Subject: Benchtop glue dispensing gantry with camera

Hello,

We sell bench equipment by catalogue to electronics labs, technical colleges and small assembly shops. Most of these customers glue small parts by hand. We want to offer them a benchtop glue dispensing gantry with a camera that finds the work. We expect to sell 300 a year.

It needs 400 x 400 x 100 mm of travel. Work comes on flat pallets 141 mm long (give or take 0.5) and 156, 206 or 256 mm wide, clamped by hand. The table must carry 10 kg and the head 5 kg. Empty moves in plan should reach 500 mm/s. Dots should land within 0.1 mm, and a dotted line should run at 100 mm/s with dots 2 mm apart.

Our customers have 10 ml luer-lock syringes, 6 bar air and a single-phase socket of 100 to 240 V. We stock a 17-inch screen, 380 x 256 mm, with VESA 75 threads. Please mount it on the machine so that it cannot be swung into the moving head.

With everything moving, and leaving out the screen and whatever holds it, the machine should stay within 800 mm of width, 900 mm of depth and 750 mm of height. Two people carry it to the bench, so 50 kg is the limit with the screen. It needs an emergency stop to ISO 13850, always within reach. If power fails, the head must not drop and the glue must not run.

Works cost should stay under 4,000 euros. We are a small machine builder with two fitters, who have no time to align axes with gauges. We cannot pay more than about 3,000 euros for any one tool.

Kind regards

## Design

**What the work asks of the axes**

The loaded table weighs about 13.3 kg (10 kg of work, 3.3 kg of its own). The loaded slide weighs about 7 kg. With the Z module and carriage, the bridge carries 9.8 kg, or 96 N. I plan for 3 m/s² in plan. Own masses are estimates.

**Design decisions**

1. **The table moves front to back under a fixed bridge.** A cantilever arm would leave the bench more open. With the same beam section (I about 2.0 million mm⁴) and 500 mm of reach, 96 N bends it 96 x 500³ / (3 x 70,000 x 2.0 million) = 0.029 mm. Held at both ends it bends 0.002 mm. A moving bridge would need a guide on each side, because the head stands up to 202 mm off centre. The table needs one module on the centre line. The price is depth: the table runs out behind the base.

2. **X and Y are belt axes that share their drive pieces.** At 500 mm/s a screw of 10 mm lead turns at 3,000 rpm. A 20-tooth HTD 3M pulley moves 60 mm a turn, so it needs 500 rpm. The NEMA 23 stepper holds 1.2 N m, which is 1.2 / 0.00955, or about 125 N, at the belt. About 80 N is usable up to 300 rpm. The table needs 13.3 x 3 = 40 N plus friction. The cost limit decides the rest: motor, bracket, idler, fork, belt cradle and grip are identical on both axes.

3. **The rails align themselves.** X and Y each have two MGN12 rails 54 mm apart, and Z two MGN9 rails 38 mm apart, all on milled seats against milled shoulders. Dowels place the frame and axis bodies. The fitters push and tighten; they do not measure.

4. **The table sits 60 mm behind its guide blocks.** At its front stop its edge is at y -20, behind the emergency stop on the sloping panel. Centred on the blocks, it would stand over the button. The offset loads the guides. With 10 kg on the rear edge the lever is 60 + 160 = 220 mm. The blocks are 35.3 mm apart, so each of two takes 98 x 220 / 35.3 / 2 = 305 N, besides its share of the weight. MGN12C blocks are rated for about 2,800 N, well above that.

5. **Z is a 12 mm ball screw of 10 mm lead, with the motor in line on top.** The load needs 69 x 0.010 / (2π x 0.9) = 0.12 N m and the motor holds 0.6 N m. A ball screw runs back under load, so the motor has a spring-applied brake. The height limit allows the in-line motor, which saves a belt stage.

6. **Glue is jetted, not touched down.** The dotted line needs 50 dots a second. A needle would rise and fall 1 mm within 20 ms, which takes 40 m/s². With 7 kg on the slide that is 280 + 69 = 349 N, more than the Z motor's 335 N peak. So the slide stays still and a small tappet moves.
   - A piezo stack bears 1 mm behind a lever's pivot, and the lever lifts the tappet 13 mm before it. The stack's 0.038 mm becomes 0.49 mm free; 0.3 mm is used.
   - At that lift about 33 N is left against some 23 N from the spring, an estimate to be tested.
   - The spring shuts the valve without power.

7. **Camera, light and valve share one tool plate.** The offset from camera to nozzle then stays fixed. Dowels return the valve to its place after cleaning, and a key guides the camera while it is focused.

8. **The frame is sawn from aluminium extrusions.** Cast or moulded housings need tools beyond the limit, and solid steel would cost mass. Nine sections cover front panel, sides, columns, beam, axis bodies and covers. Left and right pieces come from the same bar.

9. **Two bars hold the pallet.** Each has three sets of threads in the table, 25 mm apart, for the three widths. A thumb knob and shoe push the pallet against a stop.

10. **The screen's arm has stop lugs.** They limit its first two pivots, the second to 20 degrees. With the second pivot's front stop 20 degrees further forward, the screen would clear the tool plate by about 15 mm, but turned by about 40 degrees it would meet the drag chain's bend. The rear stop keeps the screen from swinging behind the machine, where the table's run needs a guard. So at any swivel the screen stays about 64 mm right of the tool plate's furthest position and 22 mm right of the chain's. At the front stop it turns about 40 degrees towards the operator before its edge meets its own arm.

**Stopping, power and cables**

- A filtered inlet and a two-pole switch feed a 24 V, 350 W supply.
- Each contact of the stop button holds one force-guided relay. When they drop, drivers and valve controller lose power, the brake closes and the glue solenoid vents the syringe. A separate button resets them.
- Head cables and air tubes rise in the left column and run through a drag chain on the beam. They are tied at both chain ends; those for the tools then loop freely down to them.
- The screen's leads rise in the right column.

**Making the pieces, at 300 machines a year**

- *Extruded 6063-T6, sawn, then drilled or milled:* frame, axis bodies and strip covers. Rail seats and shoulders are cut in one holding.
- *Milled 6061-T6:* carriages, end plates, brackets, table and tool plate. Most need two set-ups, so features lie on few faces.
- *Laser-cut sheet, some of it bent:* steel for tray, lids and rear panel; aluminium 5052 for end caps and motor covers. One wall of each motor cover is welded in.
- *Valve:* body and hardened lever in stainless 420, feed block in stainless 303, guide sleeve in phosphor bronze.
- *Clamp bars:* milled acetal, kind to pallets.
- *Idlers:* cut from toothed pulley bar, so no teeth are cut here.
- *Bought:* motors, drivers, rails, ball screw, belts, bearings, chain, supply, computer, camera, lens, light, piezo stack and its controller, tappet, nozzle, pneumatics, arm.

**Order of assembly and service**

1. Screw the sides to the tray; fit supply, drivers, computer, board and air valves.
2. Add cross members, front panel, rear panel and deck.
3. Build Y: body, lids, rails, idler, motor, belt, carriage, cover, table.
4. Dowel and bolt on columns and beam; build X the same way.
5. Screw the Z body to the carriage; add rails, screw with slide, end plates, motor and covers.
6. Fit tool plate, light, camera and valve.
7. Lay the chain, tie the cables, close the columns and hang the screen.

For service the table comes off first, by four screws. Then a lid on each side of the Y axis, held by two screws, opens the base. The bore plug, nozzle and syringe adapter come off for cleaning.

**Check against the brief**

- Travel 400 x 400 x 100 mm: met; X and Y have 404 mm between their buffers, and Z has 105 mm between its pads.
- Pallets: met; the bars stand 156, 206 or 256 mm apart, give or take 0.4 mm in their screw holes, the shoes clamp lengths of 140.5 to 142 mm, and the nozzle reaches all three widths. It misses the table's last 15 mm on the right.
- Table 10 kg, head 5 kg: met for drive force up to 300 rpm: before friction Y needs 40 N and X 9.8 x 3 = 29 N of 80 N, and Z holds 69 N of 220 N. The Y body bends about 0.07 mm between cross members under the loaded table, not counting the rails' stiffness. The middle cross member, taken as hinged at its ends, bends about 0.16 mm; how far this shifts the dots has to be worked out before release.
- 500 mm/s empty: to be tested; motor force falls above 300 rpm.
- Dots within 0.1 mm: to be tested. One pulse is 60 / 6,400 = 0.009 mm, but there are no encoders, so a lost step shows only at the next homing.
- Dotted line at 100 mm/s: to be tested with real glues.
- Camera: its axis reaches all three pallets; field of view and focus are still to be worked out from its sensor size, then tested.
- Syringe, air, VESA 75: met by a luer-lock adapter, regulators that reach 6 bar and holes 75 mm apart.
- Mains: the supply takes 100 to 240 V, but the current isn't shown. At 100 V some 280 W of load draws 2.8 A before losses and power factor, and the fuse is 4 A; the supply's data must settle it.
- Screen clear of the head: met. Measured to the right from the machine's middle, the tool plate reaches 270 mm and the drag chain's bend about 312 mm. The screen's swivel pivot stays at 541 mm or more and its corner reaches 207 mm, so the screen comes no nearer than 541 - 207 = 334 mm.
- Size without the screen and its arm, and before the guard is added. Width: met, about 700 of 800 mm. Depth: met, about 770 of 900 mm with the table fully back. Height: met, 660 of 750 mm.
- 50 kg: open. The estimate is 44 kg without the guard; to be weighed with it.
- Emergency stop: within reach at every table position; conformity to be tested. ISO 13850 asks for yellow behind the red button; the panel is white, so a yellow ring must be added.
- Guard: missed. The axes have no guard, so the risk assessment is still open; the model has neither the guard nor its door switch. Before release, a guard must enclose them, with the table's run behind the base, and its door switch must drop both stop relays. Its size, mass and cost have to be worked out within 800 x 900 x 750 mm and the 6 kg left. On the right it has to fit between drag chain and screen, and leave room for the screen's arm.
- Power failure: brake and valve spring act without power; to be tested.
- 4,000 euros: not costed; the parts list must be priced before release. Shared axis pieces, sawn extrusions and bought units serve it.
- 3,000 euros a tool: not costed. Extrusion dies are the only large tools; all nine need quotes.
- No gauging: served by shoulders and dowels; assembly time to be tested.

design.py (build123d, millimetres) builds the pieces and their assembly, and ends with product, the parts list, where each made piece names the folder of its shop programs. Part 1 of 5:

FILE: design.py
"""Benchtop vision glue dispenser: moving table (Y), fixed bridge (X), upright slide (Z), 400 x 400 x 100."""

import math
from collections import Counter
from functools import cache
from itertools import accumulate

from build123d import *


RIGHT, LEFT, BACK, FRONT, UP, DOWN = (1, 0, 0), (-1, 0, 0), (0, 1, 0), (0, -1, 0), (0, 0, 1), (0, 0, -1)
CUT = Mode.SUBTRACT
STANDING = (Align.CENTER, Align.CENTER, Align.MIN)


def pm(half, middle=0):
    return (middle - half, middle + half)


def grid(firsts, seconds):
    return [(a, b) for a in firsts for b in seconds]


def row(count, pitch, middle=0):
    return [middle + (k - (count - 1) / 2) * pitch for k in range(count)]


def about(middle, points):
    return [(middle[0] + a, middle[1] + b) for a, b in points]


def polar(length, angle):
    return (length * math.cos(math.radians(angle)), length * math.sin(math.radians(angle)))


# ---------------------------------------------------------------- sizes

# Screws: pitch, clearance hole, counterbore, cap head, key
PITCH = {2.5: 0.45, 3: 0.5, 4: 0.7, 5: 0.8, 6: 1}
CLEAR = {2.5: 2.9, 3: 3.4, 4: 4.5, 5: 5.5, 6: 6.6}
COUNTERBORE = {2.5: 5.1, 3: 6.1, 4: 7.8, 5: 9.5, 6: 10.5}
CAP_HEAD = {2.5: 4.5, 3: 5.5, 4: 7, 5: 8.5, 6: 10}
CAP_KEY = {2.5: 2, 3: 2.5, 4: 3, 5: 4, 6: 5}
LOW_KEY = {2.5: 1.5, 3: 2, 4: 2.5, 5: 3}
CLINCH_HOLE, CLINCH_BODY = {3: 4.2, 4: 5.4, 5: 6.4}, {3: (6.3, 1.5), 4: (7.9, 2), 5: (8.7, 2)}  # self-clinching nuts
FINE = 0.5  # pitch of nozzle and valve plugs
LEAD_IN, EDGE_BREAK, PIN_PRESS, RING_PRESS, JOURNAL_PRESS, RUBBER_PRESS = 0.5, 0.3, 0.02, 0.01, 0.005, 0.3

# Dowels, ISO 2338 m6: diameter, length, and how far they stand out. Each is pressed into one piece and slips into the other
DOWELS = {"Frame dowel": (5, 16, 6), "Axis dowel": (4, 16, 6), "Tool dowel": (4, 10, 3.5), "Idler pin": (4, 22, 0), "Lever pin": (3, 12, 0)}
TIGHT, SLIP = ({d: round(d + more, 2) for d in (3, 4, 5)} for more in pm(PIN_PRESS))

# Base: y from the seam behind the front panel, z from its underside
BASE_W, BASE_L, BASE_H, FOOT_H = 500, 538, 100, 15
HALF = BASE_W / 2
WALL, TRAY_T, DECK_T, LID_T, REAR_T, END_CAP_T, SHEET_GAP = 3, 3, 2, 1.5, 2, 2, 0.5
LID_X, LID_SCREWS = 43, grid((125, 200), [90])  # the lids' inner edges tuck under the Y body
BOTH_LID_SCREWS = [(side * x, z) for side in (-1, 1) for x, z in LID_SCREWS]
SLOPE_ANGLE, SLOPE_L, BROW_Y, CHIN_Y, CHIN_Z, NOSE_R = 42, 60, -20, -46, 36, 6
SLOPE = Pos(0, BROW_Y, BASE_H) * Rot(SLOPE_ANGLE, 0, 0)
SLOPE_HOLES = grid(row(5, 55, 92), [-26])
STOP_AT = SLOPE_HOLES[3]
BUTTONS_AT = [p for p in SLOPE_HOLES if p != STOP_AT]
BUTTON_D, BUTTON_L = 19, 32
ROCKER_AT, ROCKER_HOLE, ROCKER_TABS_Z = (-190, 21), (30, 22), 6  # KCD4 cut-out
USB_AT, USB_HOLE, USB_SCREWS = (172, 19), (15, 8), pm(14)  # USB A
END_CAP_SCREWS = [(-17, 94), (-5.5, 76), (-5.5, 23), (-41, 5), (-56, 59)]
SIDE_W, SIDE_LIP, SHELF_W, SHELF_T = 20, 10, 36, 6  # hollow section with a shelf for the cross members
LID_TAB_X, LID_TAB_L = (215, HALF - SIDE_LIP - SHEET_GAP), 15  # a finger lifts a lid by its tab behind the rear panel
MEMBER_W, MEMBER_H, MEMBERS_Y = 30, 20, (15, 259, 488)
MEMBER_Z = BASE_H - DECK_T - MEMBER_H
MEMBER_SCREWS = grid(pm(222), pm(8))
MEMBER_DOWELS, DOWELLED_Y = grid(pm(222), [0]), MEMBERS_Y[::2]
PANEL_SCREWS_X = (*pm(70), *pm(190))
TRAY_SCREWS = grid(pm(HALF - SIDE_W / 2), row(4, 160, BASE_L / 2))
FEET, FOOT_GRIP = grid(pm(200), (50, 500)), 7
BANDS_Z = (22, 92)  # solid bands of the side section, for column and rear panel screws
REAR_SCREWS = grid(pm(HALF - SIDE_W / 2), BANDS_Z)
BASE = Pos(0, 0, FOOT_H)

# Electrics on the tray and in the rear panel
TRAY = BASE * Pos(0, 0, TRAY_T)
SUPPLY_AT, STRAPS_Y, STRAP_T, STRAP_SCREWS, STRAP_HOLES_X = (0, 370), pm(75), 3, grid(pm(67), [0]), pm(25)
SUPPLY_SCREWS = grid(STRAP_HOLES_X, STRAPS_Y)  # the supply lets screws in 3 deep
STRAPS = [TRAY * Pos(*p) for p in about(SUPPLY_AT, grid([0], STRAPS_Y))]
COMPUTER_AT, COMPUTER_SCREWS = (148, 150), grid(pm(45), pm(74))
COMPUTER_PLUGS = dict(zip(("front USB", "power", "board", "camera", "video", "monitor power"), grid([-70], row(6, 21))))
DRIVERS_AT, DRIVER_SCREWS = dict(zip("XZY", grid([-130], row(3, 130, 240)))), grid([0], pm(56))
DRIVER_PLUGS = {"signal": (43, -30), "power": (43, 8), "motor": (43, 30)}
SOLENOIDS_AT, SOLENOID_SCREWS = {"glue air": (-200, 380), "cooling air": (-200, 280)}, grid([0], pm(35))
SOLENOID_PORTS = {"in": (0, 0), "out": (0, 20)}
SUPPLY_TERMINALS, SUPPLY_TERMINAL_Z = {"24 V": (-35, -100), "earth": (15, -100), "mains": (35, -100)}, 18
UNIT_FLANGE, UNIT_PLUG_Z = 2, 20
UNIT_SCREWS = [(x + a, y + b) for (x, y), screws in ((COMPUTER_AT, COMPUTER_SCREWS), *((at, SOLENOID_SCREWS) for at in SOLENOIDS_AT.values()),
                                                     *((at, DRIVER_SCREWS) for at in DRIVERS_AT.values())) for a, b in screws]
TRAY_EARTH_AT, PANEL_EARTH_AT = (115, 515), (-150, 23)
TRAY_NUTS = [*UNIT_SCREWS, TRAY_EARTH_AT, *about(SUPPLY_AT, [(x, y) for x, _ in STRAP_SCREWS for y in STRAPS_Y])]
BOARD_AT, BOARD_W, BOARD_L, BOARD_T, STANDOFF_H = (143, 363), 120, 210, 1.6, 10
BOARD_SCREWS = grid(pm(55), row(3, 100))
BOARD_PLUGS = {
    **dict(zip(("X signal", "X power", "Z signal", "Z power", "Y signal", "Y power"), grid([-53], (-80, -56, -28, 20, 44, 68)))),
    **dict(zip(("X home", "Z home", "Y home", "brake", "light", "camera trigger"), grid(row(6, 14), [98]))),
    **dict(zip(("USB", "computer", "valve trigger", "glue air", "cooling air", "gauge", "I/O", "fan", "supply"),
               grid([53], (-86, -70, -54, -38, -26, -13, 20, 44, 74)))),
    **dict(zip(("button 1", "button 2", "button 3", "stop", "reset"), grid(row(5, 17), [-98]))),
}
REAR = BASE * Pos(0, BASE_L, 0)
INLET_AT, INLET_HOLE, INLET_SCREWS = (190, 55), (28, 32), pm(20)  # IEC 60320 C14
IO_AT, IO_HOLE, IO_SCREWS = (95, 55), (57, 12), pm(31.75)  # D-sub 37
INLET_SCREWS_AT, IO_SCREWS_AT = about(INLET_AT, grid(INLET_SCREWS, [0])), about(IO_AT, grid(IO_SCREWS, [0]))
FAN_AT, FAN_W, FAN_T, FAN_SCREWS = (-185, 42), 60, 15, grid(pm(25), pm(25))
EARTH_AT, GROMMET_HOLE = (150, 25), 16.2
SOCKET_D, SOCKET_L, SOCKET_OUT, SOCKET_FLANGE, INLET_L, REGULATOR_L = 16, 12, 24, 3, 40, 26
SOCKETS_AT = {"actuator": (-55, 56), "valve sensor": (-55, 26), "valve trigger": (50, 25)}
SOCKET_SIZES = {"actuator": 20, "valve sensor": 12, "valve trigger": SOCKET_D}  # GX20, GX12, GX16: no plug fits another's socket
REGULATORS_AT, GAUGE_AT, AIR_INLET_AT = {"glue air": (-130, 60), "cooling air": (-92, 22)}, (-92, 60), (-130, 22)
AIR_STEM, BRANCH_L, BRANCH_PORTS, REGULATOR_PORT = 6, 20, pm(5), 7

# Belt axes X and Y: x along the travel with the motor at -x, y across, z out from the rail seat
TRAVEL, OVERRUN, CARRIAGE_L = 400, 2, 70
STROKE_END = (TRAVEL + CARRIAGE_L) / 2
MGN12 = dict(rail=(490, 12, 8), pitch=25, count=19, sink=4.5, block=(34.7, 27, 13), gap=3, holes=grid(pm(7.5), pm(10)), deep=3.5)
MGN9 = dict(rail=(155, 9, 6.5), pitch=20, count=8, sink=3.5, block=(39.9, 20, 10), gap=2, holes=grid(pm(8), pm(7.5)), deep=3)
RAILS_Y, RAIL_SCREWS_X = pm(27), row(MGN12["count"], MGN12["pitch"])
SHOULDER_W, SHOULDER_H, SEAT_STOCK = 2.5, 1.2, 0.5  # each rail lies on a milled seat, against a milled shoulder
SHOULDER_Y, DATUM_Y = RAILS_Y[1] - MGN12["rail"][1] / 2, RAILS_Y[1] + MGN12["block"][1] / 2
BLOCKS = grid(pm((CARRIAGE_L - MGN12["block"][0]) / 2), RAILS_Y)
BLOCK_SCREWS = [(x + a, y + b) for x, y in BLOCKS for a, b in MGN12["holes"]]
BLOCK_TOP, BLOCK_SCREW_Z, CARRIAGE_TOP, COVER_Z, LIP_Y, LIP_Z = 13, 18, 22, 23, 41, 9.5
TEETH, BELT_PITCH, TOOTH_H, PULLEY_D, BELT_T, BELT_Z = 20, 3, 1.2, 18.3, 1.2, (3, 18)  # HTD 3M, 15 wide
BELT_IN, BELT_OUT, BELT_MID = PULLEY_D / 2, PULLEY_D / 2 + BELT_T, sum(BELT_Z) / 2
WHEEL_Z, WHEEL_H, PULLEY_SCREW_Z = 2.5, 16, 8
CHANNEL_Y, CHANNEL_Z = 13, 18.8
GRIP_L, GRIP_PLAY, CRADLE_FLOOR, CRADLE_WALL, CRADLE_TOP = 40, 0.05, 0.7, (-5.5, 2), 12
GRIP_SCREWS, GRIP_SINK, CLAMP_SCREWS = grid(pm(15), [-1.5]), 3, grid(pm(9), [4.5])
BUFFER_D, BUFFER_H, BUFFER_STUD, BUFFERS = 8, 13, 6, grid(pm(17.5), [17.5])
BUFFER_X = STROKE_END + OVERRUN + BUFFER_H
HOME_VANE, VANE_T, VANE_Z = CARRIAGE_L / 2 + 8.5, 2, 5.5
SENSOR_AT, SENSOR_SCREWS, SENSOR_FOOT = (-TRAVEL / 2 - HOME_VANE, 0), grid([-6], pm(3.5)), 3
SENSOR_LEAD_HOLE, BUSH_BORE, LEAD_SLOT = 6.3, 5.2, 6  # the sensors' JST SH plugs, 4 x 2.8, pass the bushes
FLAG_T, FLAG_OFFSET = 1, 5.5
FORK_BACK, FORK_WEB, FORK_H, IDLER_BORE, SHIM_T, JACK_SCREWS = 17.5, 6, 22.5, 11.5, 0.5, grid(pm(6), [BELT_MID])
LOCK_SCREW_AT = (0, BELT_MID)  # bears on the fork against the jack screws and keeps the belt's tension
IDLER_BEARING, THRUST_BEARING, TAIL_BEARING = (6, 8.2, 13, 5), (8, 12.5, 22, 7), (6, 10.2, 19, 6)  # bore, inner ring, outside, width
IDLER_SEAT, FORK_NOSE, FORK_GAP = IDLER_BEARING[2] - RING_PRESS, -7, (WHEEL_Z - SHIM_T, WHEEL_Z + WHEEL_H + SHIM_T + 0.2)
MOTOR_W, MOTOR_PILOT, MOTOR_SEAT, MOTOR_FLANGE, MOTOR_SCREWS = 57, 38.1, 38.2, 5, grid(pm(23.57), pm(23.57))  # NEMA 23
SHAFT_D, SHAFT_L, SHAFT_FLAT, BELT_MOTOR_L, MOTOR_LEAD = 8, 21, 3.5, 56, 44
BRACKET_L, BRACKET_W, BRACKET_Z, MOTOR_X = 72, 60.4, (-3, 22), -42
BRACKET_SCREWS, BRACKET_GRIP, HOOD_SCREWS = grid(pm(25), [14]), 3.5, grid((-22, -50), [16])
HOOD_W, HOOD_T = 64, 1.5
X_HOOD = dict(reach=91, length=90, span=(-66, 28))
Y_HOOD = dict(reach=75, length=74.5, span=(-66, 25))  # flush with the Y cover, so that the table meets no edge

# Y axis and table
Y_BODY_L, Y_BODY_W, Y_FLOOR, Y_COVER_W, Y_SKIRT_Z, Y_TOP = 536, 96, 5, 104, 16, 25
Y_CENTRE, Y_MID, Y_NOW, Y_IDLER = 264, -18, 16, 234
Y_END, Y_FRONT_T, Y_REAR_T = Y_BODY_L / 2, 4, 8
Y_AXIS = BASE * Pos(0, Y_CENTRE, BASE_H + Y_FLOOR) * Rot(0, 0, -90)
REAR_GROMMET_AT = (0, BASE_H + Y_FLOOR + BRACKET_Z[0] - MOTOR_LEAD)
Y_FLOOR_SCREWS_Y, Y_SENSOR_LEAD_AT = pm(37), (SENSOR_AT[1], Y_CENTRE - Y_MID - SENSOR_AT[0])
Y_FLOOR_SCREWS = grid([Y_CENTRE - y for y in MEMBERS_Y], Y_FLOOR_SCREWS_Y)
Y_DOWEL_AT = (37, 9)  # on a cross member
Y_DOWELS = about(Y_DOWEL_AT, grid([0], DOWELLED_Y))
Y_BODY_PORTS, Y_COVER_PORTS = grid(pm(44.3), [4]), grid(pm(49), [22])
ANCHOR_X, ANCHOR_L, ANCHOR_ARM, ANCHOR_H, ANCHOR_SINK, ANCHOR_SCREWS = Y_MID + BUFFER_X, 31, 23, 22, 6.5, grid([20], pm(17.5))
RISER_Z, TABLE_W, TABLE_T = 36, 320, 10
TABLE_BACK = 60  # the table sits behind the guide blocks, so that its travel ends short of the stop button
TABLE_SCREWS, TABLE_DOWELS = grid(pm(59), pm(25)), grid(pm(59), [0])
TABLE = Y_AXIS * Pos(Y_NOW - TABLE_BACK, 0, RISER_Z) * Rot(0, 0, 90)
BAR_X, BAR_Y, BAR_W, BAR_L, BAR_H, BAR_STOP = 128, -76, 20, 158, 14, (24, 18)
BAR_SCREWS, BAR_STAY, KNOB_X = grid([12], (134, 150)), (14, 22), 5
BAR_SETTINGS, STAY_SINK = [BAR_X - 25 * k for k in range(3)], 3.5  # spare threads for narrower pallets
SHOE_X, SHOE_T = (-8, 12), 3
BARS = [TABLE * Pos(side * BAR_X, BAR_Y, TABLE_T + BAR_H / 2) * Rot(0, 90 - 90 * side, 0) for side in (-1, 1)]

# Columns (x out from the base, y from their front) and X axis
COLUMN_Y, COLUMN_W, COLUMN_D, COLUMN_H, COLUMN_WALL, COLUMN_FACE = 426, 35, 80, 445, 6, 4
BEAM_H, BEAM_SEAT, X_NOW, X_IDLER = 88, 6, 2, 252
BEAM_Z, BEAM_BACK = COLUMN_H - BEAM_H / 2, COVER_Z - COLUMN_D
COLUMNS = BASE * Pos(0, COLUMN_Y, 0)
X_AXIS = COLUMNS * Pos(0, COVER_Z, BEAM_Z) * Rot(90, 0, 0)
X_END = HALF + COLUMN_W
COLUMN_SCREWS = grid(pm(28, COLUMN_D / 2), BANDS_Z)
COLUMN_DOWELS, COLUMN_SPARE_HOLE = list(zip(pm(14, COLUMN_D / 2), BANDS_Z)), (12, 350)
BEAM_PORTS, BEAM_DOWELS = grid(pm(14), [-11]) + grid(pm(35), [-48]), grid(pm(36), [-11])
CAP_T, CAP_SCREWS = 2, grid(pm(14, COLUMN_W / 2), pm(36.5, COLUMN_D / 2))
DUCT_AT, DUCT = (49, 42), (50, 24)  # cable window between base and column
MONITOR_LEADS_AT, MONITOR_LEADS_HOLE = (22, 305), 28  # its grommet passes an HDMI plug
X_SENSOR_LEAD_Y, X_LEAD_AT, X_LEAD_HOLE = 44, (-2, BRACKET_Z[0] - MOTOR_LEAD), 12
X_COVER_L, X_COVER_W, X_COVER_T, X_COVER_SCREWS = 564, 68, 3, grid(pm(273), pm(20))
X_PLATE_T, X_PLATE_SINK, X_PLATE_SCREWS = 12, 6, grid(pm(37), (-13, -31))
X_PLATE_REAR_SCREW, X_PLATE_CHAMFER = (38, -39.5), 5
X_RIB_Z, X_RIB_SCREWS, X_RIB_DOWELS = 27, grid(pm(9.5), pm(46)), grid([0], pm(46))

# Drag chain
LINK_PITCH, LINK_H, LINK_W, LINK_INSIDE, LINK_PIN, LINK_SWING = 24, 15, 52, 44, 5, 36
LOWER_LINKS, BEND_PINS, UPPER_LINKS = 16, 6, 5
CHAIN_X, CHAIN_Y, CHAIN_LIFT, CHAIN_SCREWS = -214, 473, 8, grid([12], pm(14))
BEND_STEP = 180 / BEND_PINS
LINK_ANGLES = [0] * LOWER_LINKS + [BEND_STEP * k for k in range(1, BEND_PINS)] + [180] * UPPER_LINKS
CHAIN_PINS = list(accumulate((Vector(LINK_PITCH, 0, 0).rotate(Axis.Y, -a) for a in LINK_ANGLES),
                             initial=Vector(CHAIN_X, CHAIN_Y, FOOT_H + COLUMN_H + CHAIN_LIFT)))
CHAIN_START, CHAIN_END = Pos(CHAIN_PINS[0]) * Rot(0, 0, 180), Pos(CHAIN_PINS[-1]) * Rot(0, 0, 180)
CHAIN_END_FLOOR = 2 - CHAIN_LIFT
BUNDLES = ({"Z motor": 5, "brake": 3, "glue air": 4, "cooling air": 4, "light": 3}, {"valve sensor": 4, "actuator": 4, "camera trigger": 3, "Z home": 3, "camera": 5})
BUNDLE_W, BUNDLE_H, BUNDLES_Y, LANE_GAP = 20.2, 5, pm(11.3), 0.3
COMB_L, COMB_T, TIE_X, TIE_W, TIE_T = 32, 2, 26, 3.6, 1  # at both ends of the chain each bundle is tied to a tooth
CHAIN_CABLES = BUNDLES[0] | BUNDLES[1]
LANES = {name: CHAIN_Y + y - BUNDLE_W / 2 + end - LANE_GAP - d / 2 for y, bundle in zip(BUNDLES_Y, BUNDLES)
         for (name, d), end in zip(bundle.items(), accumulate(d + LANE_GAP for d in bundle.values()))}

# Z axis: origin on the ball screw's axis at the lower end of the body
Z_W, Z_L, Z_BACK, Z_SEAT, Z_WALL_Y, Z_SKIRT_Y, Z_FRONT, Z_COVER_T = 68, 263, 34, 26, -5, -19, -30, 2
Z_HANG, Z_DOWN, PAD_T = 118, 94, 2
HEAD = X_AXIS * Pos(X_NOW, -Z_HANG, X_RIB_Z + Z_BACK) * Rot(-90, 0, 0)
Z_RAILS_X, Z_RAIL_Z, Z_RAIL_SCREWS = pm(19), 149.5, row(MGN9["count"], MGN9["pitch"])
Z_SHOULDER_X, Z_RAIL_ENDS = Z_RAILS_X[1] + MGN9["rail"][1] / 2, pm(MGN9["rail"][0] / 2, Z_RAIL_Z)
Z_PORTS = grid(row(3, 28), [30])
Z_FOOT_T, Z_TOP_T, Z_SPIGOT_H = 8, 22, 7
Z_MOTOR_Z, Z_MOTOR_L, BRAKE_L, Z_LEAD, Z_PLUG_L = Z_L + Z_TOP_T, 41, 34, 58, 30
Z_HOOD_D, Z_HOOD_L, Z_HOOD_SCREWS = 66, 84, grid((-5, 11), [Z_TOP_T - 3])
Z_COVER_SCREWS_X, Z_COVER_LAP = pm(21), 4
Z_COVER_SCREWS = grid(Z_COVER_SCREWS_X, (-Z_COVER_LAP, Z_L + Z_COVER_LAP))
SCREW_D, SCREW_LEAD, SCREW_TIP_D, SCREW_TIP_FLAT, SCREW_TOP = 12, 10, 6, 2.5, 263
NUT_D, NUT_L, NUT_FLANGE = 24, 38.5, (40, 30, 10)  # SFS1210
NUT_SCREWS = [polar(16, a) for a in (30, 150, 210, 330)]
HOUSING_Z, HOUSING_H, HOUSING_W, HOUSING_FRONT = 228, 16, 61, -15
THRUST_Z = HOUSING_Z + HOUSING_H - 2 * THRUST_BEARING[3]
THRUST_SHIM_BORE, THRUST_SHIM_T = 16, 0.3  # DIN 988, between the outer rings: they stand proud for the retainer, and the locknut takes up the end play
RETAINER_Z = HOUSING_H + THRUST_SHIM_T
HOUSING_SCREWS, RETAINER_SCREWS, RETAINER_T = grid(pm(25.5), [8]), grid(pm(16), [0]), 2
Z_SENSOR_AT, Z_PAD_AT = (-15, 4), (22, 0)
COUPLING_Z, COUPLING_D, COUPLING_L, COUPLING_SCREWS_Z = 252, 25, 30, (5, 25)
SLIDE_Z, SLIDE_H, SLIDE_FRONT, SLIDE_EAR_Y, SLIDE_STEP_Y, Z_BLOCK_Z, Z_FLAG_Z = 142, 73, -17, -34, Z_WALL_Y - 1.5, 52, 69
SLIDE = HEAD * Pos(0, 0, SLIDE_Z)
Z_BLOCK_SCREWS = [(x + b, Z_BLOCK_Z + a) for x in Z_RAILS_X for a, b in MGN9["holes"]]
Z_UP = HOUSING_Z - PAD_T - SLIDE_Z - SLIDE_H
Z_STOP_AT, Z_STOP_D, Z_STOP_SCREWS = (25.5, SLIDE_Z - Z_DOWN - PAD_T), 20, grid([0], (-8, -23))
CHAIN_BRACKET_T, CHAIN_BRACKET_X = 2, 9
CHAIN_BRACKET_SCREWS = grid(pm(9, CHAIN_BRACKET_X), [-11])
CHAIN_BRACKET_Z = CHAIN_PINS[-1].Z - CHAIN_LIFT - CHAIN_BRACKET_T - HEAD.position.Z

# Tools: origin on the tool plate's face
PLATE_W, PLATE_T, PLATE_Z, PLATE_SCREWS = 136, 8, (-143, 80), grid(pm(42), row(4, 20, 38))
SPARE_HOLES, EDGE_HOLES = grid([-46], row(4, 19, -68)), grid(row(3, 20, 8), [-138])
PLATE_DOWELS, MOUNT_DOWELS = grid(pm(42), [38]), grid([-4], (20, 53))
MOUNT_GRIP = 3.5  # metal under the heads of the screws that hold the tools
TOOL = SLIDE * Pos(0, SLIDE_EAR_Y - PLATE_T, 0)
OPTIC_X, OPTIC_Y, CAMERA_Z, CAMERA_W, LENS_L, CAMERA_PLUG_H = 29, -35, -11, 29, 51, 24
C_MOUNT = (25.4, 0.794)  # 1 inch x 32
CAMERA_SCREWS, CAMERA_CLAMP_AT, CAMERA_BRACKET_T = grid(pm(9), [15]), (22, 7), 6
KEY_W, KEY_L, KEY_SUNK, KEYWAY_DEEP, KEY_Z = 5, 32, 3, 2.3, 16  # DIN 6885 A: the bracket slides on this key as it is focused
CAMERA_PLUGS = {"camera": (6, 3), "camera trigger": (-7, -3)}
LIGHT_Z, LIGHT_W, LIGHT_L, LIGHT_H, LIGHT_BRACKET_T = -123, 42, 67, 43, 8
LIGHT_SCREWS, LIGHT_CLAMPS = grid(pm(12), [LIGHT_H / 2]), grid((-26, -1), (-4.5, 51.5))
VALVE_X, VALVE_Y, VALVE_Z, MOUNT_T, MOUNT_SCREWS = -55, -43, -164, 8, grid([15], (22, 47))
CAMERA_MOUNT, LIGHT_MOUNT, VALVE_MOUNT = (TOOL * Pos(x, 0, z) for x, z in ((OPTIC_X, CAMERA_Z), (OPTIC_X, LIGHT_Z), (VALVE_X, VALVE_Z)))
CAMERA = CAMERA_MOUNT * Pos(0, OPTIC_Y, 0)

# Piezo jet valve: origin on the nozzle's axis under the body
VALVE = VALVE_MOUNT * Pos(0, VALVE_Y, 0)
VALVE_W, VALVE_SPAN, VALVE_H, VALVE_CAP_H = 16, (-12.5, 22), 65, 23
VALVE_SCREWS, VALVE_SINK, FEED_SCREWS = grid([0], (26, 46)), 4.5, grid([0], (9, 17))
VALVE_CAP_SCREWS, VALVE_CAP_SEAT, VALVE_CAP_ROOF = [(0, -9), (-4.5, 10.5)], 2.5, 7
VALVE_PLUGS, VALVE_PLUG_D, VALVE_PLUG_H, BOOT_H = {"actuator": (0, 5), "valve sensor": (0, 17)}, 7, 35, 19
VALVE_COVER_T, VALVE_COVER_SCREWS = 3, [(-6.8, 22), (-6.8, 52), (5, 6)]
POCKET_Y, POCKET_Z, POCKET_FLOOR, POCKET_R = (-4, 18), (9.5, 58), -4, 2.1
# A spring shuts the valve. The stack bears 1 behind the lever's pivot, and the lever's nose, 13 before it, lifts the tappet
PIVOT_Y, PIVOT_Z, STACK_Y, STACK_W, STACK_L, STACK_Z, STACK_CAP = 13, 9, 14, 7, 36, 16.5, 2
LEVER_Z, LEVER_END, LEVER_NOSE_R, LEVER_NOSE_Z, ROLL_R, NOTCH_R, NOTCH_DEEP = (9.9, 14), 16.5, 2.2, 12.1, 1.5, 3, 0.6
TAPPET_D, TAPPET_PLAY, LIFT, CONE_Z, CUP_D, ORIFICE = 2, 0.04, 0.3, -13.9, 3.2, 0.3  # a ball end in a cone of 90 degrees
JET_OPEN = math.degrees(LIFT / PIVOT_Y)
STACK_STROKE, STACK_ROCK, RIB_Z = 0.038, 0.3, LEVER_Z[1] - NOTCH_DEEP + ROLL_R  # the stack rocks on the stroke screw as its rib goes with the lever
STROKE_PITCH, STROKE_LOCK_Z = 0.25, 61.5  # the stroke screw sets the stack down until the lever just touches the tappet's collar
SLEEVE_D, SLEEVE_PLAY, SLEEVE_H, SLEEVE_SUNK, SEAL_POCKET = 5.5, 0.04, 3.5, 2, (3.6, 1.3)
SPRING_D, SPRING_WIRE, SPRING_COILS, SPRING_FREE, SPRING_L = 4.5, 0.8, 12, 19.5, 16  # 21 N as fitted
SPRING_FEET = {"tappet": (0, 0, 16), "lever": (0, 5.5, 13.5)}  # the second spring keeps the stack pressed
VALVE_LEADS_AT, VALVE_EARTH_AT = (2.4, 9.5), (-3.6, -3.2)
ELBOW_AT, SILENCER_AT = (3, 13), (14, 54)
FEED_W, FEED_T, FEED_FRONT, FEED_BORE, FEED_Z, THUMB_Z, NOZZLE_D = 12, 10, -37, 3.1, -5.6, 11, 6
NOZZLE_SEAL_T = 0.6  # nozzle and bore plug squeeze their washers to 0.5
SYRINGE_Y, SYRINGE_D, SYRINGE_BORE, SYRINGE_TOP, AIR_CAP_TOP, LUER = -23, 19, 15.8, 122, 150, (7.8, 2.5)  # ISO 80369-7 luer lock
ADAPTER_D, ADAPTER_GROOVE = 10, (7.7, 0.75)  # an O-ring seals under the adapter's shoulder
AIR_SEAL_Z = -7
ELBOW_X, ELBOW_H = 7, 16

# Monitor and its arm
ARM_Z, ARM_SCREWS_Z, ARM_REACH, HUB_D, HUB_H = 232, (-36, 46), 42, 40, 32
ARM_PIN, ARM_SEAT, VESA_T, SCREEN_Z = 16, 5, 3, 5
ARM_WASHER = (32, HUB_D, 1.5)
SWING_RANGE, ELBOW_RANGE, LUG_ANGLE = (0, 40), (0, 20), 20  # stop lugs keep the monitor out of the way of head and drag chain
LOWER_ARM_L, LOWER_ARM_RISE, LOWER_ARM_ANGLE, UPPER_ARM_L, UPPER_ARM_ANGLE = 140, 80, 48, 212, -50
MONITOR_W, MONITOR_H, MONITOR_T, SCREEN, MONITOR_YAW, MONITOR_ROLL = 380, 256, 34, (352, 222), -2, 2
VESA_SCREWS = grid(pm(37.5), pm(37.5))  # VESA 75
ARM_BASE = Pos(X_END, COLUMN_Y + COLUMN_D / 2, ARM_Z)
ARM_CAPS = [Pos(ARM_SEAT, 0, z) * Rot(turn, 0, 0) for z, turn in zip(ARM_SCREWS_Z, (0, 180))]
LOWER_ARM = ARM_BASE * Pos(ARM_REACH, 0, 0) * Rot(0, 0, LOWER_ARM_ANGLE)
UPPER_ARM = LOWER_ARM * Pos(LOWER_ARM_L, 0, LOWER_ARM_RISE + HUB_H) * Rot(0, 0, UPPER_ARM_ANGLE - LOWER_ARM_ANGLE)
ARM_HEAD = UPPER_ARM * Pos(UPPER_ARM_L, 0, HUB_H) * Rot(0, 0, MONITOR_YAW - UPPER_ARM_ANGLE)
VESA_PLATE = Pos(0, -36, 25) * Rot(0, MONITOR_ROLL, 0)
MONITOR = ARM_HEAD * VESA_PLATE * Pos(0, -MONITOR_T, 0)

# Valve controller on the bench
CONTROLLER, CONTROLLER_W, CONTROLLER_L, CONTROLLER_H = Pos(-334, -30, 0), 88, 168, 122
KEYS = grid(row(4, 18), row(3, 17, 51))
ARROW_KEYS = [KEYS[k] for k in (1, 3, 5, 7)]
CONTROLLER_PLUGS, CONTROLLER_PLUG_L = {"valve sensor": (-30, 95), "actuator": (-10, 95), "valve trigger": (10, 95)}, 25

# Set screws and the screws of moving pieces go in with thread locker.
SCREWS = {
    "Tray screw": "ISO7380 M4x10", "Foot screw": "ISO4762 M5x12", "Supply screw": "ISO7380 M4x6", "Unit screw": "ISO7380 M4x8",
    "Board screw": "ISO7380 M3x6", "Member screw": "ISO4762 M5x20", "Front panel screw": "ISO4762 M5x40", "End cap screw": "ISO7380 M4x10",
    "Socket screw": "ISO7380 M3x8", "Fan screw": "ISO7380 M4x25", "Earth screw": "ISO7380 M4x12", "Rear panel screw": "ISO7380 M4x10",
    "Y floor screw": "ISO7380 M4x20", "Rail screw": "ISO4762 M3x8", "Z stop screw": "ISO4762 M4x25", "Sensor screw": "ISO7380 M2.5x6",
    "Motor screw": "ISO4762 M4x12", "Pulley screw": "ISO4026 M3x4", "Bracket screw": "ISO4762 M4x12", "Y rear screw": "ISO4762 M3x16",
    "Y front screw": "ISO7380 M3x10", "Y cover front screw": "ISO7380 M2.5x10", "Y cover rear screw": "ISO4762 M2.5x16",
    "Anchor screw": "ISO4762 M4x20", "Y jack screw": "ISO4762 M3x16", "X jack screw": "ISO4762 M3x25", "Clamp screw": "ISO10642 M3x10",
    "Block screw": "ISO4762 M3x8", "Flag screw": "ISO7380 M3x6", "Motor cover screw": "ISO7380 M3x6", "Table screw": "ISO4762 M5x12",
    "Bar screw": "ISO7380 M4x20", "Column screw": "ISO4762 M6x20", "Beam screw": "ISO4762 M5x16", "X end screw": "ISO4762 M4x12",
    "Cover screw": "ISO7380 M3x8", "Column cap screw": "ISO7380 M3x8", "Z body screw": "ISO4762 M5x12", "Z block screw": "ISO4762 M3x30",
    "Nut screw": "ISO4762 M4x16", "Bearing block screw": "ISO4762 M4x40", "Retainer screw": "ISO7380 M3x6", "Z foot screw": "ISO4762 M3x12",
    "Z top screw": "ISO4762 M3x20", "Coupling screw": "ISO4026 M4x8", "Chain bracket screw": "ISO7380 M4x8", "Chain screw": "ISO7380 M3x6",
    "Tool plate screw": "ISO4762 M5x12", "Camera screw": "ISO4762 M3x20", "Light screw": "ISO4762 M3x8", "Mount screw": "ISO4762 M4x10",
    "Valve screw": "ISO4762 M3x20", "Valve cap screw": "ISO4762 M2.5x25", "Feed screw": "ISO4762 M3x10", "Arm screw": "ISO4762 M6x12",
    "VESA screw": "ISO7380 M4x10", "Bore plug": "ISO7380 M4x6", "X plate screw": "ISO4762 M5x12", "Y lock screw": "ISO4026 M4x12",
    "X lock screw": "ISO4026 M4x25", "Lid screw": "ISO7380 M4x8", "Bonding screw": "ISO7380 M4x6", "Stay screw": "ISO4762 M3x16",
    "Grip screw": "ISO4762 M2.5x10", "Valve cover screw": "ISO7380 M2.5x6", "Valve earth screw": "ISO7380 M2.5x4",
    "X plate rear screw": "ISO7380 M3x16",
}


# ---------------------------------------------------------------- features

def on_x(x, points):
    return [(x, y, z) for y, z in points]


def on_y(y, points):
    return [(x, y, z) for x, z in points]


def on_z(z, points):
    return [(x, y, z) for x, y in points]


def facing(point, way):
    return Plane(point, x_dir=BACK if way[0] else RIGHT, z_dir=way)


def block(xs, ys, zs, mode=Mode.ADD):
    with Locations((sum(xs) / 2, sum(ys) / 2, sum(zs) / 2)):
        Box(*(abs(b - a) for a, b in (xs, ys, zs)), mode=mode)


def rods(d, points, way, length, mode=Mode.ADD):
    with Locations(*[facing(p, way) for p in points]):
        Cylinder(d / 2, length, align=STANDING, mode=mode)


def disc(d, z0, z1, mode=Mode.ADD):
    rods(d, [(0, 0, z0)], UP, z1 - z0, mode)


def hexagon(across, z0, z1, mode=Mode.ADD):
    with BuildSketch(Plane.XY.offset(z0)) as flats:
        RegularPolygon(across / 2, 6, major_radius=False)
    extrude(flats.sketch, z1 - z0, mode=mode)


def pads(size, radius, points, way, length, mode=Mode.ADD):
    """Rounded rectangles or slots, raised or sunk from the points."""
    with BuildSketch(*[facing(p, way) for p in points]) as shape:
        if 2 * radius < min(size):
            RectangleRounded(*size, radius)
        else:
            SlotOverall(max(size), min(size), rotation=0 if size[0] > size[1] else 90)
    extrude(shape.sketch, length, mode=mode)


def holes(d, points, way, depth):
    rods(d, points, way, depth, CUT)


def screw_holes(size, points, way, depth, sink=0):
    holes(CLEAR[size], points, way, depth)
    if sink:
        holes(COUNTERBORE[size], points, way, sink)


def tapped(size, points, way, depth, pitch=None):
    """Blind threads; the tap drill runs three pitches deeper."""
    pitch = pitch or PITCH[size]
    holes(size, points, way, depth)
    holes(size - pitch, points, way, depth + 3 * pitch)


def reamed(d, points, way, depth):
    """Blind dowel holes; the drill runs 2 deeper."""
    holes(d, points, way, depth)
    holes(round(d - 0.2, 1), points, way, depth + 2)


def seat(d, point, way, depth):
    """A fitting bore with its lead-in."""
    holes(d, [point], way, depth)
    with Locations(facing(point, way)):
        Cone(d / 2 + LEAD_IN, d / 2, LEAD_IN, align=STANDING, mode=CUT)


def outline(points, plane=Plane.XY):
    """A face through corners (a, b), or (a, b, radius) where they are rounded."""
    with BuildSketch(plane) as shape:
        Polygon(*[p[:2] for p in points], align=None)
        for a, b, radius in (p for p in points if len(p) == 3):
            fillet(shape.vertices().sort_by_distance((a, b, 0))[0], radius)
    return shape.sketch


def mirrored(half):
    """The corners of a symmetric outline from those of its right half."""
    return [*half, *((-p[0], *p[1:]) for p in reversed(half))]


def flange(edge, out, width, height, t, up=UP):
    """A square bend of inner radius t and its leg. edge: the middle of the bend's start, on the outside."""
    with BuildSketch(Plane(edge, x_dir=out, z_dir=Vector(out).cross(Vector(up)))) as bend:
        with Locations((0, 2 * t)):
            Circle(2 * t)
            Circle(t, mode=CUT)
        Rectangle(2 * t, 2 * t, align=Align.MIN, mode=Mode.INTERSECT)
        with Locations((t, 2 * t)):
            Rectangle(t, height - 2 * t, align=Align.MIN)
    extrude(bend.sketch, width / 2, both=True)


# ---------------------------------------------------------------- base

def nose_outline(plane=Plane.XY):
    run, fall = polar(SLOPE_L, SLOPE_ANGLE)
    return outline([(0, 0), (0, BASE_H), (BROW_Y, BASE_H, 8), (BROW_Y - run, BASE_H - fall, NOSE_R), (CHIN_Y, CHIN_Z, 2), (CHIN_Y, 0, 4)], plane)


def make_front_panel():
    half = HALF - END_CAP_T
    with BuildPart() as panel:
        with BuildSketch(Plane.YZ):
            add(nose_outline())
            offset(amount=-WALL, mode=CUT)
            add(outline([(0, 28), (0, 72), (-WALL, 72), (-WALL, 28)]), mode=CUT)  # open to the base
            add(outline([(0, 72), (0, BASE_H), (-7, BASE_H), (-7, 72)]))
            with Locations(END_CAP_SCREWS):
                Circle(4.2)
        extrude(amount=half, both=True)
        with Locations(SLOPE):
            holes(BUTTON_D + 0.25, on_z(0, SLOPE_HOLES), DOWN, WALL + 1)
        pads(ROCKER_HOLE, 2, on_y(CHIN_Y, [ROCKER_AT]), BACK, WALL, CUT)
        pads(USB_HOLE, 2, on_y(CHIN_Y, [USB_AT]), BACK, WALL, CUT)
        screw_holes(3, on_y(CHIN_Y, about(USB_AT, grid(USB_SCREWS, [0]))), BACK, WALL)
        holes(5, on_y(0, grid(PANEL_SCREWS_X, [MEMBER_Z + MEMBER_H / 2])), FRONT, 7)
        holes(4, on_y(0, [PANEL_EARTH_AT]), FRONT, 10)
        tapped(4, on_x(half, END_CAP_SCREWS), LEFT, 10)
        tapped(4, on_x(-half, END_CAP_SCREWS), RIGHT, 10)
    return panel.part


def make_end_cap():
    with BuildPart() as cap:
        extrude(nose_outline(), END_CAP_T)
        screw_holes(4, on_z(0, END_CAP_SCREWS), UP, END_CAP_T)
    return cap.part


def make_right_side():
    deck = BASE_H - DECK_T
    with BuildPart() as side:
        with BuildSketch(Plane.XZ):
            add(outline([(0, 0), (0, BASE_H, 1), (-SIDE_LIP, BASE_H), (-SIDE_LIP, deck), (-SIDE_W, deck), (-SIDE_W, MEMBER_Z), (-SHELF_W, MEMBER_Z, 1),
                         (-SHELF_W, MEMBER_Z - SHELF_T, 1), (-SIDE_W, MEMBER_Z - SHELF_T, 2), (-SIDE_W, TRAY_T), (-WALL, TRAY_T), (-WALL, 0)]))
            for low, high in ((9, 17), (27, 57), (60, 87)):
                with Locations((-SIDE_W / 2, (low + high) / 2)):
                    RectangleRounded(SIDE_W - 2 * WALL, high - low, 2, mode=CUT)
        extrude(amount=-BASE_L)
        holes(6, on_x(0, about((COLUMN_Y, 0), COLUMN_SCREWS)), LEFT, SIDE_W)
        holes(TIGHT[5], on_x(0, about((COLUMN_Y, 0), COLUMN_DOWELS)), LEFT, SIDE_W)
        holes(SLIP[4], [(x - HALF, y + at, MEMBER_Z) for x, y in MEMBER_DOWELS if x > 0 for at in DOWELLED_Y], DOWN, SHELF_T)
        holes(4, [(x - HALF, y, TRAY_T) for x, y in TRAY_SCREWS if x > 0], UP, 7)
        holes(5, [(x - HALF, y + at, MEMBER_Z) for x, y in MEMBER_SCREWS if x > 0 for at in MEMBERS_Y], DOWN, SHELF_T)
        tapped(4, [(x - HALF, BASE_L, z) for x, z in REAR_SCREWS if x > 0], FRONT, 10)
        pads(DUCT, 6, on_x(0, about((COLUMN_Y, 0), [DUCT_AT])), LEFT, SIDE_W, CUT)
    return side.part


def make_left_side():
    return mirror(make_right_side(), Plane.YZ)


def make_cross_member():
    with BuildPart() as member:
        block(pm(HALF - SIDE_W - 0.5), pm(MEMBER_W / 2), (0, MEMBER_H))
        screw_holes(5, on_z(MEMBER_H, MEMBER_SCREWS), DOWN, MEMBER_H, sink=6)
        holes(4, on_z(0, grid(Y_FLOOR_SCREWS_Y, [0])), UP, MEMBER_H)
        holes(TIGHT[4], on_z(0, [*MEMBER_DOWELS, Y_DOWEL_AT]), UP, MEMBER_H)
        screw_holes(5, on_y(MEMBER_W / 2, grid(PANEL_SCREWS_X, [MEMBER_H / 2])), FRONT, MEMBER_W)
    return member.part


def make_tray():
    with BuildPart() as tray:
        block(pm(HALF - WALL - SHEET_GAP), (SHEET_GAP, BASE_L - SHEET_GAP), (0, TRAY_T))
        screw_holes(4, on_z(0, TRAY_SCREWS), UP, TRAY_T)
        holes(10, on_z(0, about(SUPPLY_AT, SUPPLY_SCREWS)), UP, TRAY_T)
        holes(CLINCH_HOLE[5], on_z(0, FEET), UP, TRAY_T)
        holes(CLINCH_HOLE[4], on_z(0, TRAY_NUTS), UP, TRAY_T)
        holes(3, on_z(0, about(BOARD_AT, BOARD_SCREWS)), UP, TRAY_T)
        pads((5, 60), 2.5, on_z(0, grid(row(11, 12), [80])), UP, TRAY_T, CUT)  # air inlet
    return tray.part


def make_supply_strap():
    with BuildPart() as strap:
        pads((150, 20), 3, [(0, 0, 0)], UP, STRAP_T)
        screw_holes(4, on_z(0, STRAP_SCREWS + grid(STRAP_HOLES_X, [0])), UP, STRAP_T)
    return strap.part


def make_deck_strip():
    with BuildPart() as strip:
        block(pm(LID_X - SHEET_GAP), (SHEET_GAP, BASE_L - SHEET_GAP), (0, DECK_T))
        screw_holes(4, on_z(0, grid(Y_FLOOR_SCREWS_Y, MEMBERS_Y) + Y_DOWELS), UP, DECK_T)
        holes(SENSOR_LEAD_HOLE + 1, on_z(0, [Y_SENSOR_LEAD_AT]), UP, DECK_T)
    return strip.part


def make_right_lid():
    bend, (first, last) = BASE_L - 2 * LID_T, (100, LID_TAB_X[0] - 2)
    (tab, edge), end = LID_TAB_X, BASE_L + REAR_T + LID_TAB_L
    with BuildPart() as lid:
        extrude(outline([(LID_X, SHEET_GAP), (edge, SHEET_GAP), (edge, end, 4), (tab, end, 4), (tab, BASE_L - SHEET_GAP), (LID_X, BASE_L - SHEET_GAP)]), LID_T)
        block((first - 2, last + 2), (bend, BASE_L), (0, LID_T), CUT)
        flange(((first + last) / 2, bend, LID_T), BACK, last - first, 17, LID_T, up=DOWN)
        holes(CLINCH_HOLE[4], on_y(BASE_L, about((0, DECK_T - BASE_H), LID_SCREWS)), FRONT, LID_T)
    return lid.part


def make_left_lid():
    return mirror(make_right_lid(), Plane.YZ)


def make_rear_panel():
    with BuildPart() as panel:
        pads((BASE_W, BASE_H), 1, [(0, 0, BASE_H / 2)], BACK, REAR_T)
        screw_holes(4, on_y(0, [*REAR_SCREWS, *BOTH_LID_SCREWS, *about(FAN_AT, FAN_SCREWS), EARTH_AT]), BACK, REAR_T)
        pads(INLET_HOLE, 2, on_y(0, [INLET_AT]), BACK, REAR_T, CUT)
        pads(IO_HOLE, 2, on_y(0, [IO_AT]), BACK, REAR_T, CUT)
        holes(CLINCH_HOLE[3], on_y(0, INLET_SCREWS_AT), BACK, REAR_T)
        screw_holes(3, on_y(0, IO_SCREWS_AT), BACK, REAR_T)
        for z, length in zip(row(7, 7.5), (26, 44, 52, 54, 52, 44, 26)):
            pads((length, 4.5), 2.25, on_y(0, about(FAN_AT, [(0, z)])), BACK, REAR_T, CUT)
        for name, place in SOCKETS_AT.items():
            holes(SOCKET_SIZES[name] + 0.2, on_y(0, [place]), BACK, REAR_T)
        holes(SOCKET_D + 0.2, on_y(0, [*REGULATORS_AT.values(), GAUGE_AT, AIR_INLET_AT]), BACK, REAR_T)
        for side in (-1, 1):  # notches for the lids' tabs
            block((side * (LID_TAB_X[0] - 1), side * (LID_TAB_X[1] + 1)), (0, REAR_T), (BASE_H - DECK_T - SHEET_GAP, BASE_H), CUT)
        holes(GROMMET_HOLE, on_y(0, [REAR_GROMMET_AT]), BACK, REAR_T)
    return panel.part


def make_motion_board():
    with BuildPart() as board:
        block(pm(BOARD_W / 2), pm(BOARD_L / 2), (0, BOARD_T))
        holes(3.2, on_z(0, BOARD_SCREWS), UP, BOARD_T)
    return board.part


# ---------------------------------------------------------------- pieces that X and Y share

def guide_seats(mid, floor, span):
    """The rails' shoulders, and threads for rails and home sensor in a belt axis's floor."""
    for side in (-1, 1):
        block(span, (side * (SHOULDER_Y - SHOULDER_W), side * SHOULDER_Y), (0, SHOULDER_H))
    holes(3, on_z(0, about((mid, 0), grid(RAIL_SCREWS_X, RAILS_Y))), DOWN, floor)
    holes(2.5, on_z(0, about((mid, 0), about(SENSOR_AT, [(-x, y) for x, y in SENSOR_SCREWS]))), DOWN, floor)


def bracket_holes(thickness):
    """The belt's window and the motor bracket's screws in an end plate."""
    pads((2 * CHANNEL_Y, 19), 3.5, [(0, 0, BELT_MID)], RIGHT, thickness, CUT)
    screw_holes(4, on_x(thickness, BRACKET_SCREWS), LEFT, thickness, sink=thickness - BRACKET_GRIP)


def carriage(wing):
    """A slider with a channel for the belt, and a lip against which the blocks of one rail are set."""
    channel = [(-CHANNEL_Y, BLOCK_TOP), (-CHANNEL_Y, CHANNEL_Z), (CHANNEL_Y, CHANNEL_Z), (CHANNEL_Y, BLOCK_TOP)]
    extrude(outline(mirrored(wing) + channel, Plane.YZ), CARRIAGE_L / 2, both=True)
    block(pm(CARRIAGE_L / 2), (DATUM_Y, DATUM_Y + 2.5), (LIP_Z + 1, BLOCK_TOP))
    screw_holes(3, on_z(CARRIAGE_TOP, BLOCK_SCREWS), DOWN, CARRIAGE_TOP - BLOCK_TOP, sink=CARRIAGE_TOP - BLOCK_SCREW_Z)
    with Locations(on_z(CARRIAGE_TOP, CLAMP_SCREWS)):
        CounterSinkHole(CLEAR[3] / 2, 3.36, depth=5, counter_sink_angle=90)


def make_belt_cradle():
    """The belt's two ends are laid in it in plain sight, with their backs to the jaw. Its vane trips the home sensor."""
    (outside, inside), (low, high) = CRADLE_WALL, BELT_Z
    with BuildPart() as cradle:
        section = [(outside, CRADLE_FLOOR), (CHANNEL_Y - 0.3, CRADLE_FLOOR), (CHANNEL_Y - 0.3, high), (BELT_OUT, high), (BELT_OUT, low), (inside, low), (inside, CRADLE_TOP), (outside, CRADLE_TOP)]
        extrude(outline(section, Plane.YZ), GRIP_L / 2, both=True)
        vane = [(-HOME_VANE, VANE_T / 2), (-GRIP_L / 2, VANE_T / 2, 3.1), (-GRIP_L / 2, VANE_T / 2 + 3.2), (0, VANE_T / 2 + 3.2)]
        extrude(outline([*vane, *((x, -y, *r) for x, y, *r in reversed(vane))], Plane.XY.offset(VANE_Z)), CRADLE_TOP - VANE_Z)
        block(pm(HOME_VANE), (inside, BELT_OUT), (low, high), CUT)
        holes(2.5, on_z(CRADLE_TOP, GRIP_SCREWS), DOWN, CRADLE_TOP)
    return cradle.part

def make_belt_grip():
    """It slides down over six teeth of each end of the belt and seats on the cradle's wall: the teeth hold, and nothing is squeezed."""
    (outside, inside), face = CRADLE_WALL, BELT_IN - GRIP_PLAY
    with BuildPart() as grip:
        section = [(inside, BELT_Z[0] + 0.2), (face, BELT_Z[0] + 0.2), (face, CHANNEL_Z), (outside, CHANNEL_Z), (outside, CRADLE_TOP), (inside, CRADLE_TOP)]
        extrude(outline(section, Plane.YZ), GRIP_L / 2, both=True)
        for x in row(12, BELT_PITCH):  # gaps for the HTD 3M teeth
            block(pm(1, x), (face - TOOTH_H, face), (0, CHANNEL_Z), CUT)
        screw_holes(2.5, on_z(CHANNEL_Z, GRIP_SCREWS), DOWN, CHANNEL_Z - CRADLE_TOP, sink=GRIP_SINK)
        tapped(3, on_z(CHANNEL_Z, CLAMP_SCREWS), DOWN, 8)
    return grip.part


def make_motor_bracket():
    low, high = BRACKET_Z
    with BuildPart() as bracket:
        extrude(outline(mirrored([(BRACKET_W / 2, low), (BRACKET_W / 2, high), (20, high), (20, low + MOTOR_FLANGE)]), Plane.YZ), -BRACKET_L)
        seat(MOTOR_SEAT, (MOTOR_X, 0, low), UP, 5)
        tapped(4, on_z(low, about((MOTOR_X, 0), MOTOR_SCREWS)), UP, 9)
        tapped(4, on_x(0, BRACKET_SCREWS), LEFT, 11.5)
        holes(3, on_y(BRACKET_W / 2, HOOD_SCREWS), FRONT, BRACKET_W)
    return bracket.part


def toothed_wheel():  # HTD 3M, the gaps drawn with straight flanks and rounded roots
    gap = outline([(-TOOTH_H, -0.8, 0.8), (0.3, -1.1), (0.3, 1.1), (-TOOTH_H, 0.8, 0.8)])
    with BuildSketch() as teeth:
        Circle(PULLEY_D / 2)
        with PolarLocations(PULLEY_D / 2, TEETH):
            add(gap, mode=CUT)
    extrude(teeth.sketch, WHEEL_H)


def make_idler():
    width = IDLER_BEARING[3]
    with BuildPart() as idler:
        toothed_wheel()
        disc(IDLER_BORE, 0, WHEEL_H, CUT)
        seat(IDLER_SEAT, (0, 0, 0), UP, width)
        seat(IDLER_SEAT, (0, 0, WHEEL_H), DOWN, width)
    return idler.part


def make_idler_fork():
    (low, high), web = FORK_GAP, FORK_BACK - FORK_WEB
    with BuildPart() as fork:
        extrude(outline([(FORK_NOSE, -11, 4), (FORK_BACK, -11, 1), (FORK_BACK, 11, 1), (FORK_NOSE, 11, 4)]), FORK_H)
        gap = [(FORK_NOSE, low - LEAD_IN), (FORK_NOSE + LEAD_IN, low), (web, low), (web, high), (FORK_NOSE + LEAD_IN, high), (FORK_NOSE, high + LEAD_IN)]
        extrude(outline(gap, Plane.XZ), 11, both=True, mode=CUT)
        seat(TIGHT[4], (0, 0, FORK_H), DOWN, FORK_H)
        holes(3, on_x(FORK_BACK, JACK_SCREWS), LEFT, FORK_WEB)
    return fork.part


def make_idler_bush():
    """Pressed into a bearing, it is that bearing's captive spacer. The two of an idler meet in its middle."""
    (bore, inner, *_), width = IDLER_BEARING, WHEEL_H / 2
    with BuildPart() as bush:
        disc(bore + JOURNAL_PRESS, 0, width)  # k5
        chamfer(bush.edges().filter_by(GeomType.CIRCLE).sort_by(Axis.Z)[-1], EDGE_BREAK)
        disc(inner - 0.2, -SHIM_T, 0)
        disc(SLIP[4], -SHIM_T, width, CUT)
    return bush.part


def hood(width, depth, length):
    """A motor cover: two sides and the end are folded from its first wall. The end lies on z = 0."""
    t = HOOD_T
    x, y = width / 2 - 2 * t, depth / 2
    block(pm(x), (-y, t - y), (2 * t, length))
    flange((0, -y, 2 * t), DOWN, 2 * x, depth, t, up=BACK)
    block(pm(width / 2), (3 * t - y, y), (0, t))
    for side in (-1, 1):
        flange((side * x, -y, t + length / 2), (side, 0, 0), length - 2 * t, depth, t, up=BACK)
        block((side * (x + t), side * width / 2), (3 * t - y, y), (t + 0.2, length))


def hood_wall(width, depth, length):
    """The fourth wall, which is welded in."""
    block(pm(width / 2 - HOOD_T), (depth / 2 - HOOD_T, depth / 2), (HOOD_T, length))


def belt_hood(shape, reach, length, span):
    shape(span[1] - span[0], HOOD_W, length)
    screw_holes(3, [(z - sum(span) / 2, HOOD_W / 2, reach + x) for x, z in HOOD_SCREWS], FRONT, HOOD_W)


# ---------------------------------------------------------------- Y axis and table

def make_y_body():
    with BuildPart() as body:
        extrude(outline(mirrored([(Y_BODY_W / 2, -Y_FLOOR), (Y_BODY_W / 2, LIP_Z, 1), (LIP_Y, LIP_Z, 1), (LIP_Y, 0)]), Plane.YZ), Y_END, both=True)
        guide_seats(Y_MID, Y_FLOOR, (-Y_END, ANCHOR_X - 1))
        holes(SENSOR_LEAD_HOLE, on_z(0, about((Y_MID, 0), [SENSOR_AT])), DOWN, Y_FLOOR)
        holes(SLIP[4], [(Y_CENTRE - y, x, 0) for x, y in Y_DOWELS], DOWN, Y_FLOOR)
        screw_holes(4, on_z(0, Y_FLOOR_SCREWS), DOWN, Y_FLOOR)
        holes(4, on_z(0, about((ANCHOR_X, 0), ANCHOR_SCREWS)), DOWN, Y_FLOOR)
        tapped(3, on_x(Y_END, Y_BODY_PORTS), LEFT, 9)
        tapped(3, on_x(-Y_END, Y_BODY_PORTS), RIGHT, 9)
    return body.part


def make_y_cover():
    edge = Y_COVER_W / 2
    with BuildPart() as cover:
        half = [(edge - 6, COVER_Z, 0.5), (edge - 6, 19, 1), (edge - 2, 19, 0.5), (edge - 2, Y_SKIRT_Z), (edge, Y_SKIRT_Z), (edge, Y_TOP, 2)]
        extrude(outline(mirrored(half), Plane.YZ), Y_END, both=True)
        tapped(2.5, on_x(Y_END, Y_COVER_PORTS), LEFT, 9)
        tapped(2.5, on_x(-Y_END, Y_COVER_PORTS), RIGHT, 9)
    return cover.part


def y_end_plate(thickness):
    half = [(Y_BODY_W / 2, -Y_FLOOR), (Y_BODY_W / 2, 8, 6), (Y_COVER_W / 2, 13), (Y_COVER_W / 2, Y_TOP, 2)]
    extrude(outline(mirrored(half), Plane.YZ), thickness)
    screw_holes(3, on_x(0, Y_BODY_PORTS), RIGHT, thickness)
    screw_holes(2.5, on_x(0, Y_COVER_PORTS), RIGHT, thickness)


def make_y_front_plate():
    with BuildPart() as plate:
        y_end_plate(Y_FRONT_T)
    return plate.part


def make_y_rear_plate():
    with BuildPart() as plate:
        y_end_plate(Y_REAR_T)
        bracket_holes(Y_REAR_T)
        holes(3, on_x(0, BUFFERS), RIGHT, Y_REAR_T)
    return plate.part


def make_tension_anchor():
    with BuildPart() as anchor:
        block((0, ANCHOR_L), pm(23), (0, ANCHOR_H))
        block((0, ANCHOR_ARM), pm(12), (0, ANCHOR_H), CUT)
        screw_holes(4, on_z(ANCHOR_H, ANCHOR_SCREWS), DOWN, ANCHOR_H, sink=ANCHOR_SINK)
        screw_holes(3, on_x(0, JACK_SCREWS), RIGHT, ANCHOR_L)
        holes(4, on_x(0, [LOCK_SCREW_AT]), RIGHT, ANCHOR_L)
        tapped(3, on_x(0, BUFFERS), RIGHT, BUFFER_STUD + 1)
    return anchor.part


def make_y_carriage():
    under, over, (inner, outer) = LIP_Z + 1, Y_SKIRT_Z - 1, (53.5, 64.5)  # the wings pass through the slit under the cover
    with BuildPart() as slider:
        carriage([(LIP_Y, BLOCK_TOP), (LIP_Y, under), (outer, under), (outer, CARRIAGE_TOP), (inner, CARRIAGE_TOP), (inner, over), (45, over), (45, CARRIAGE_TOP)])
        rear, gusset = -CARRIAGE_L / 2, 7.5
        for side in (-1, 1):  # risers, and the cutter's radius where they leave the wings
            extrude(outline([(rear, side * (inner - gusset - 1)), (rear, side * inner, gusset), (rear - gusset - 1, side * inner), (rear - gusset - 1, side * outer), (rear + 1, side * outer),
                             (rear + 1, side * (inner - gusset - 1))], Plane.XY.offset(under)), over - under)
            block(pm(CARRIAGE_L / 2, -TABLE_BACK), (side * inner, side * outer), (under, RISER_Z))
        tapped(5, [(y - TABLE_BACK, x, RISER_Z) for x, y in TABLE_SCREWS], DOWN, 10)
        reamed(TIGHT[4], [(y - TABLE_BACK, x, RISER_Z) for x, y in TABLE_DOWELS], DOWN, 7)
    return slider.part


def make_y_motor_cover(shape=hood):
    with BuildPart() as cover:
        belt_hood(shape, **Y_HOOD)
        pads((3.5, 20), 1.75, on_y(HOOD_W / 2, grid(row(3, 9, 15), (20, 48))), FRONT, HOOD_W, CUT)
    return cover.part


def make_y_motor_cover_wall():
    return make_y_motor_cover(hood_wall)


def make_table():
    with BuildPart() as table:
        pads((TABLE_W, TABLE_W), 2, [(0, 0, 0)], UP, TABLE_T)
        screw_holes(5, on_z(TABLE_T, TABLE_SCREWS), DOWN, TABLE_T, sink=5.5)
        holes(SLIP[4], on_z(0, TABLE_DOWELS), UP, 5)
        for size, points in ((4, BAR_SCREWS), (3, [BAR_STAY])):
            holes(size, [(side * (setting + x), BAR_Y + y, 0) for x, y in points for side in (-1, 1) for setting in BAR_SETTINGS], UP, TABLE_T)
    return table.part
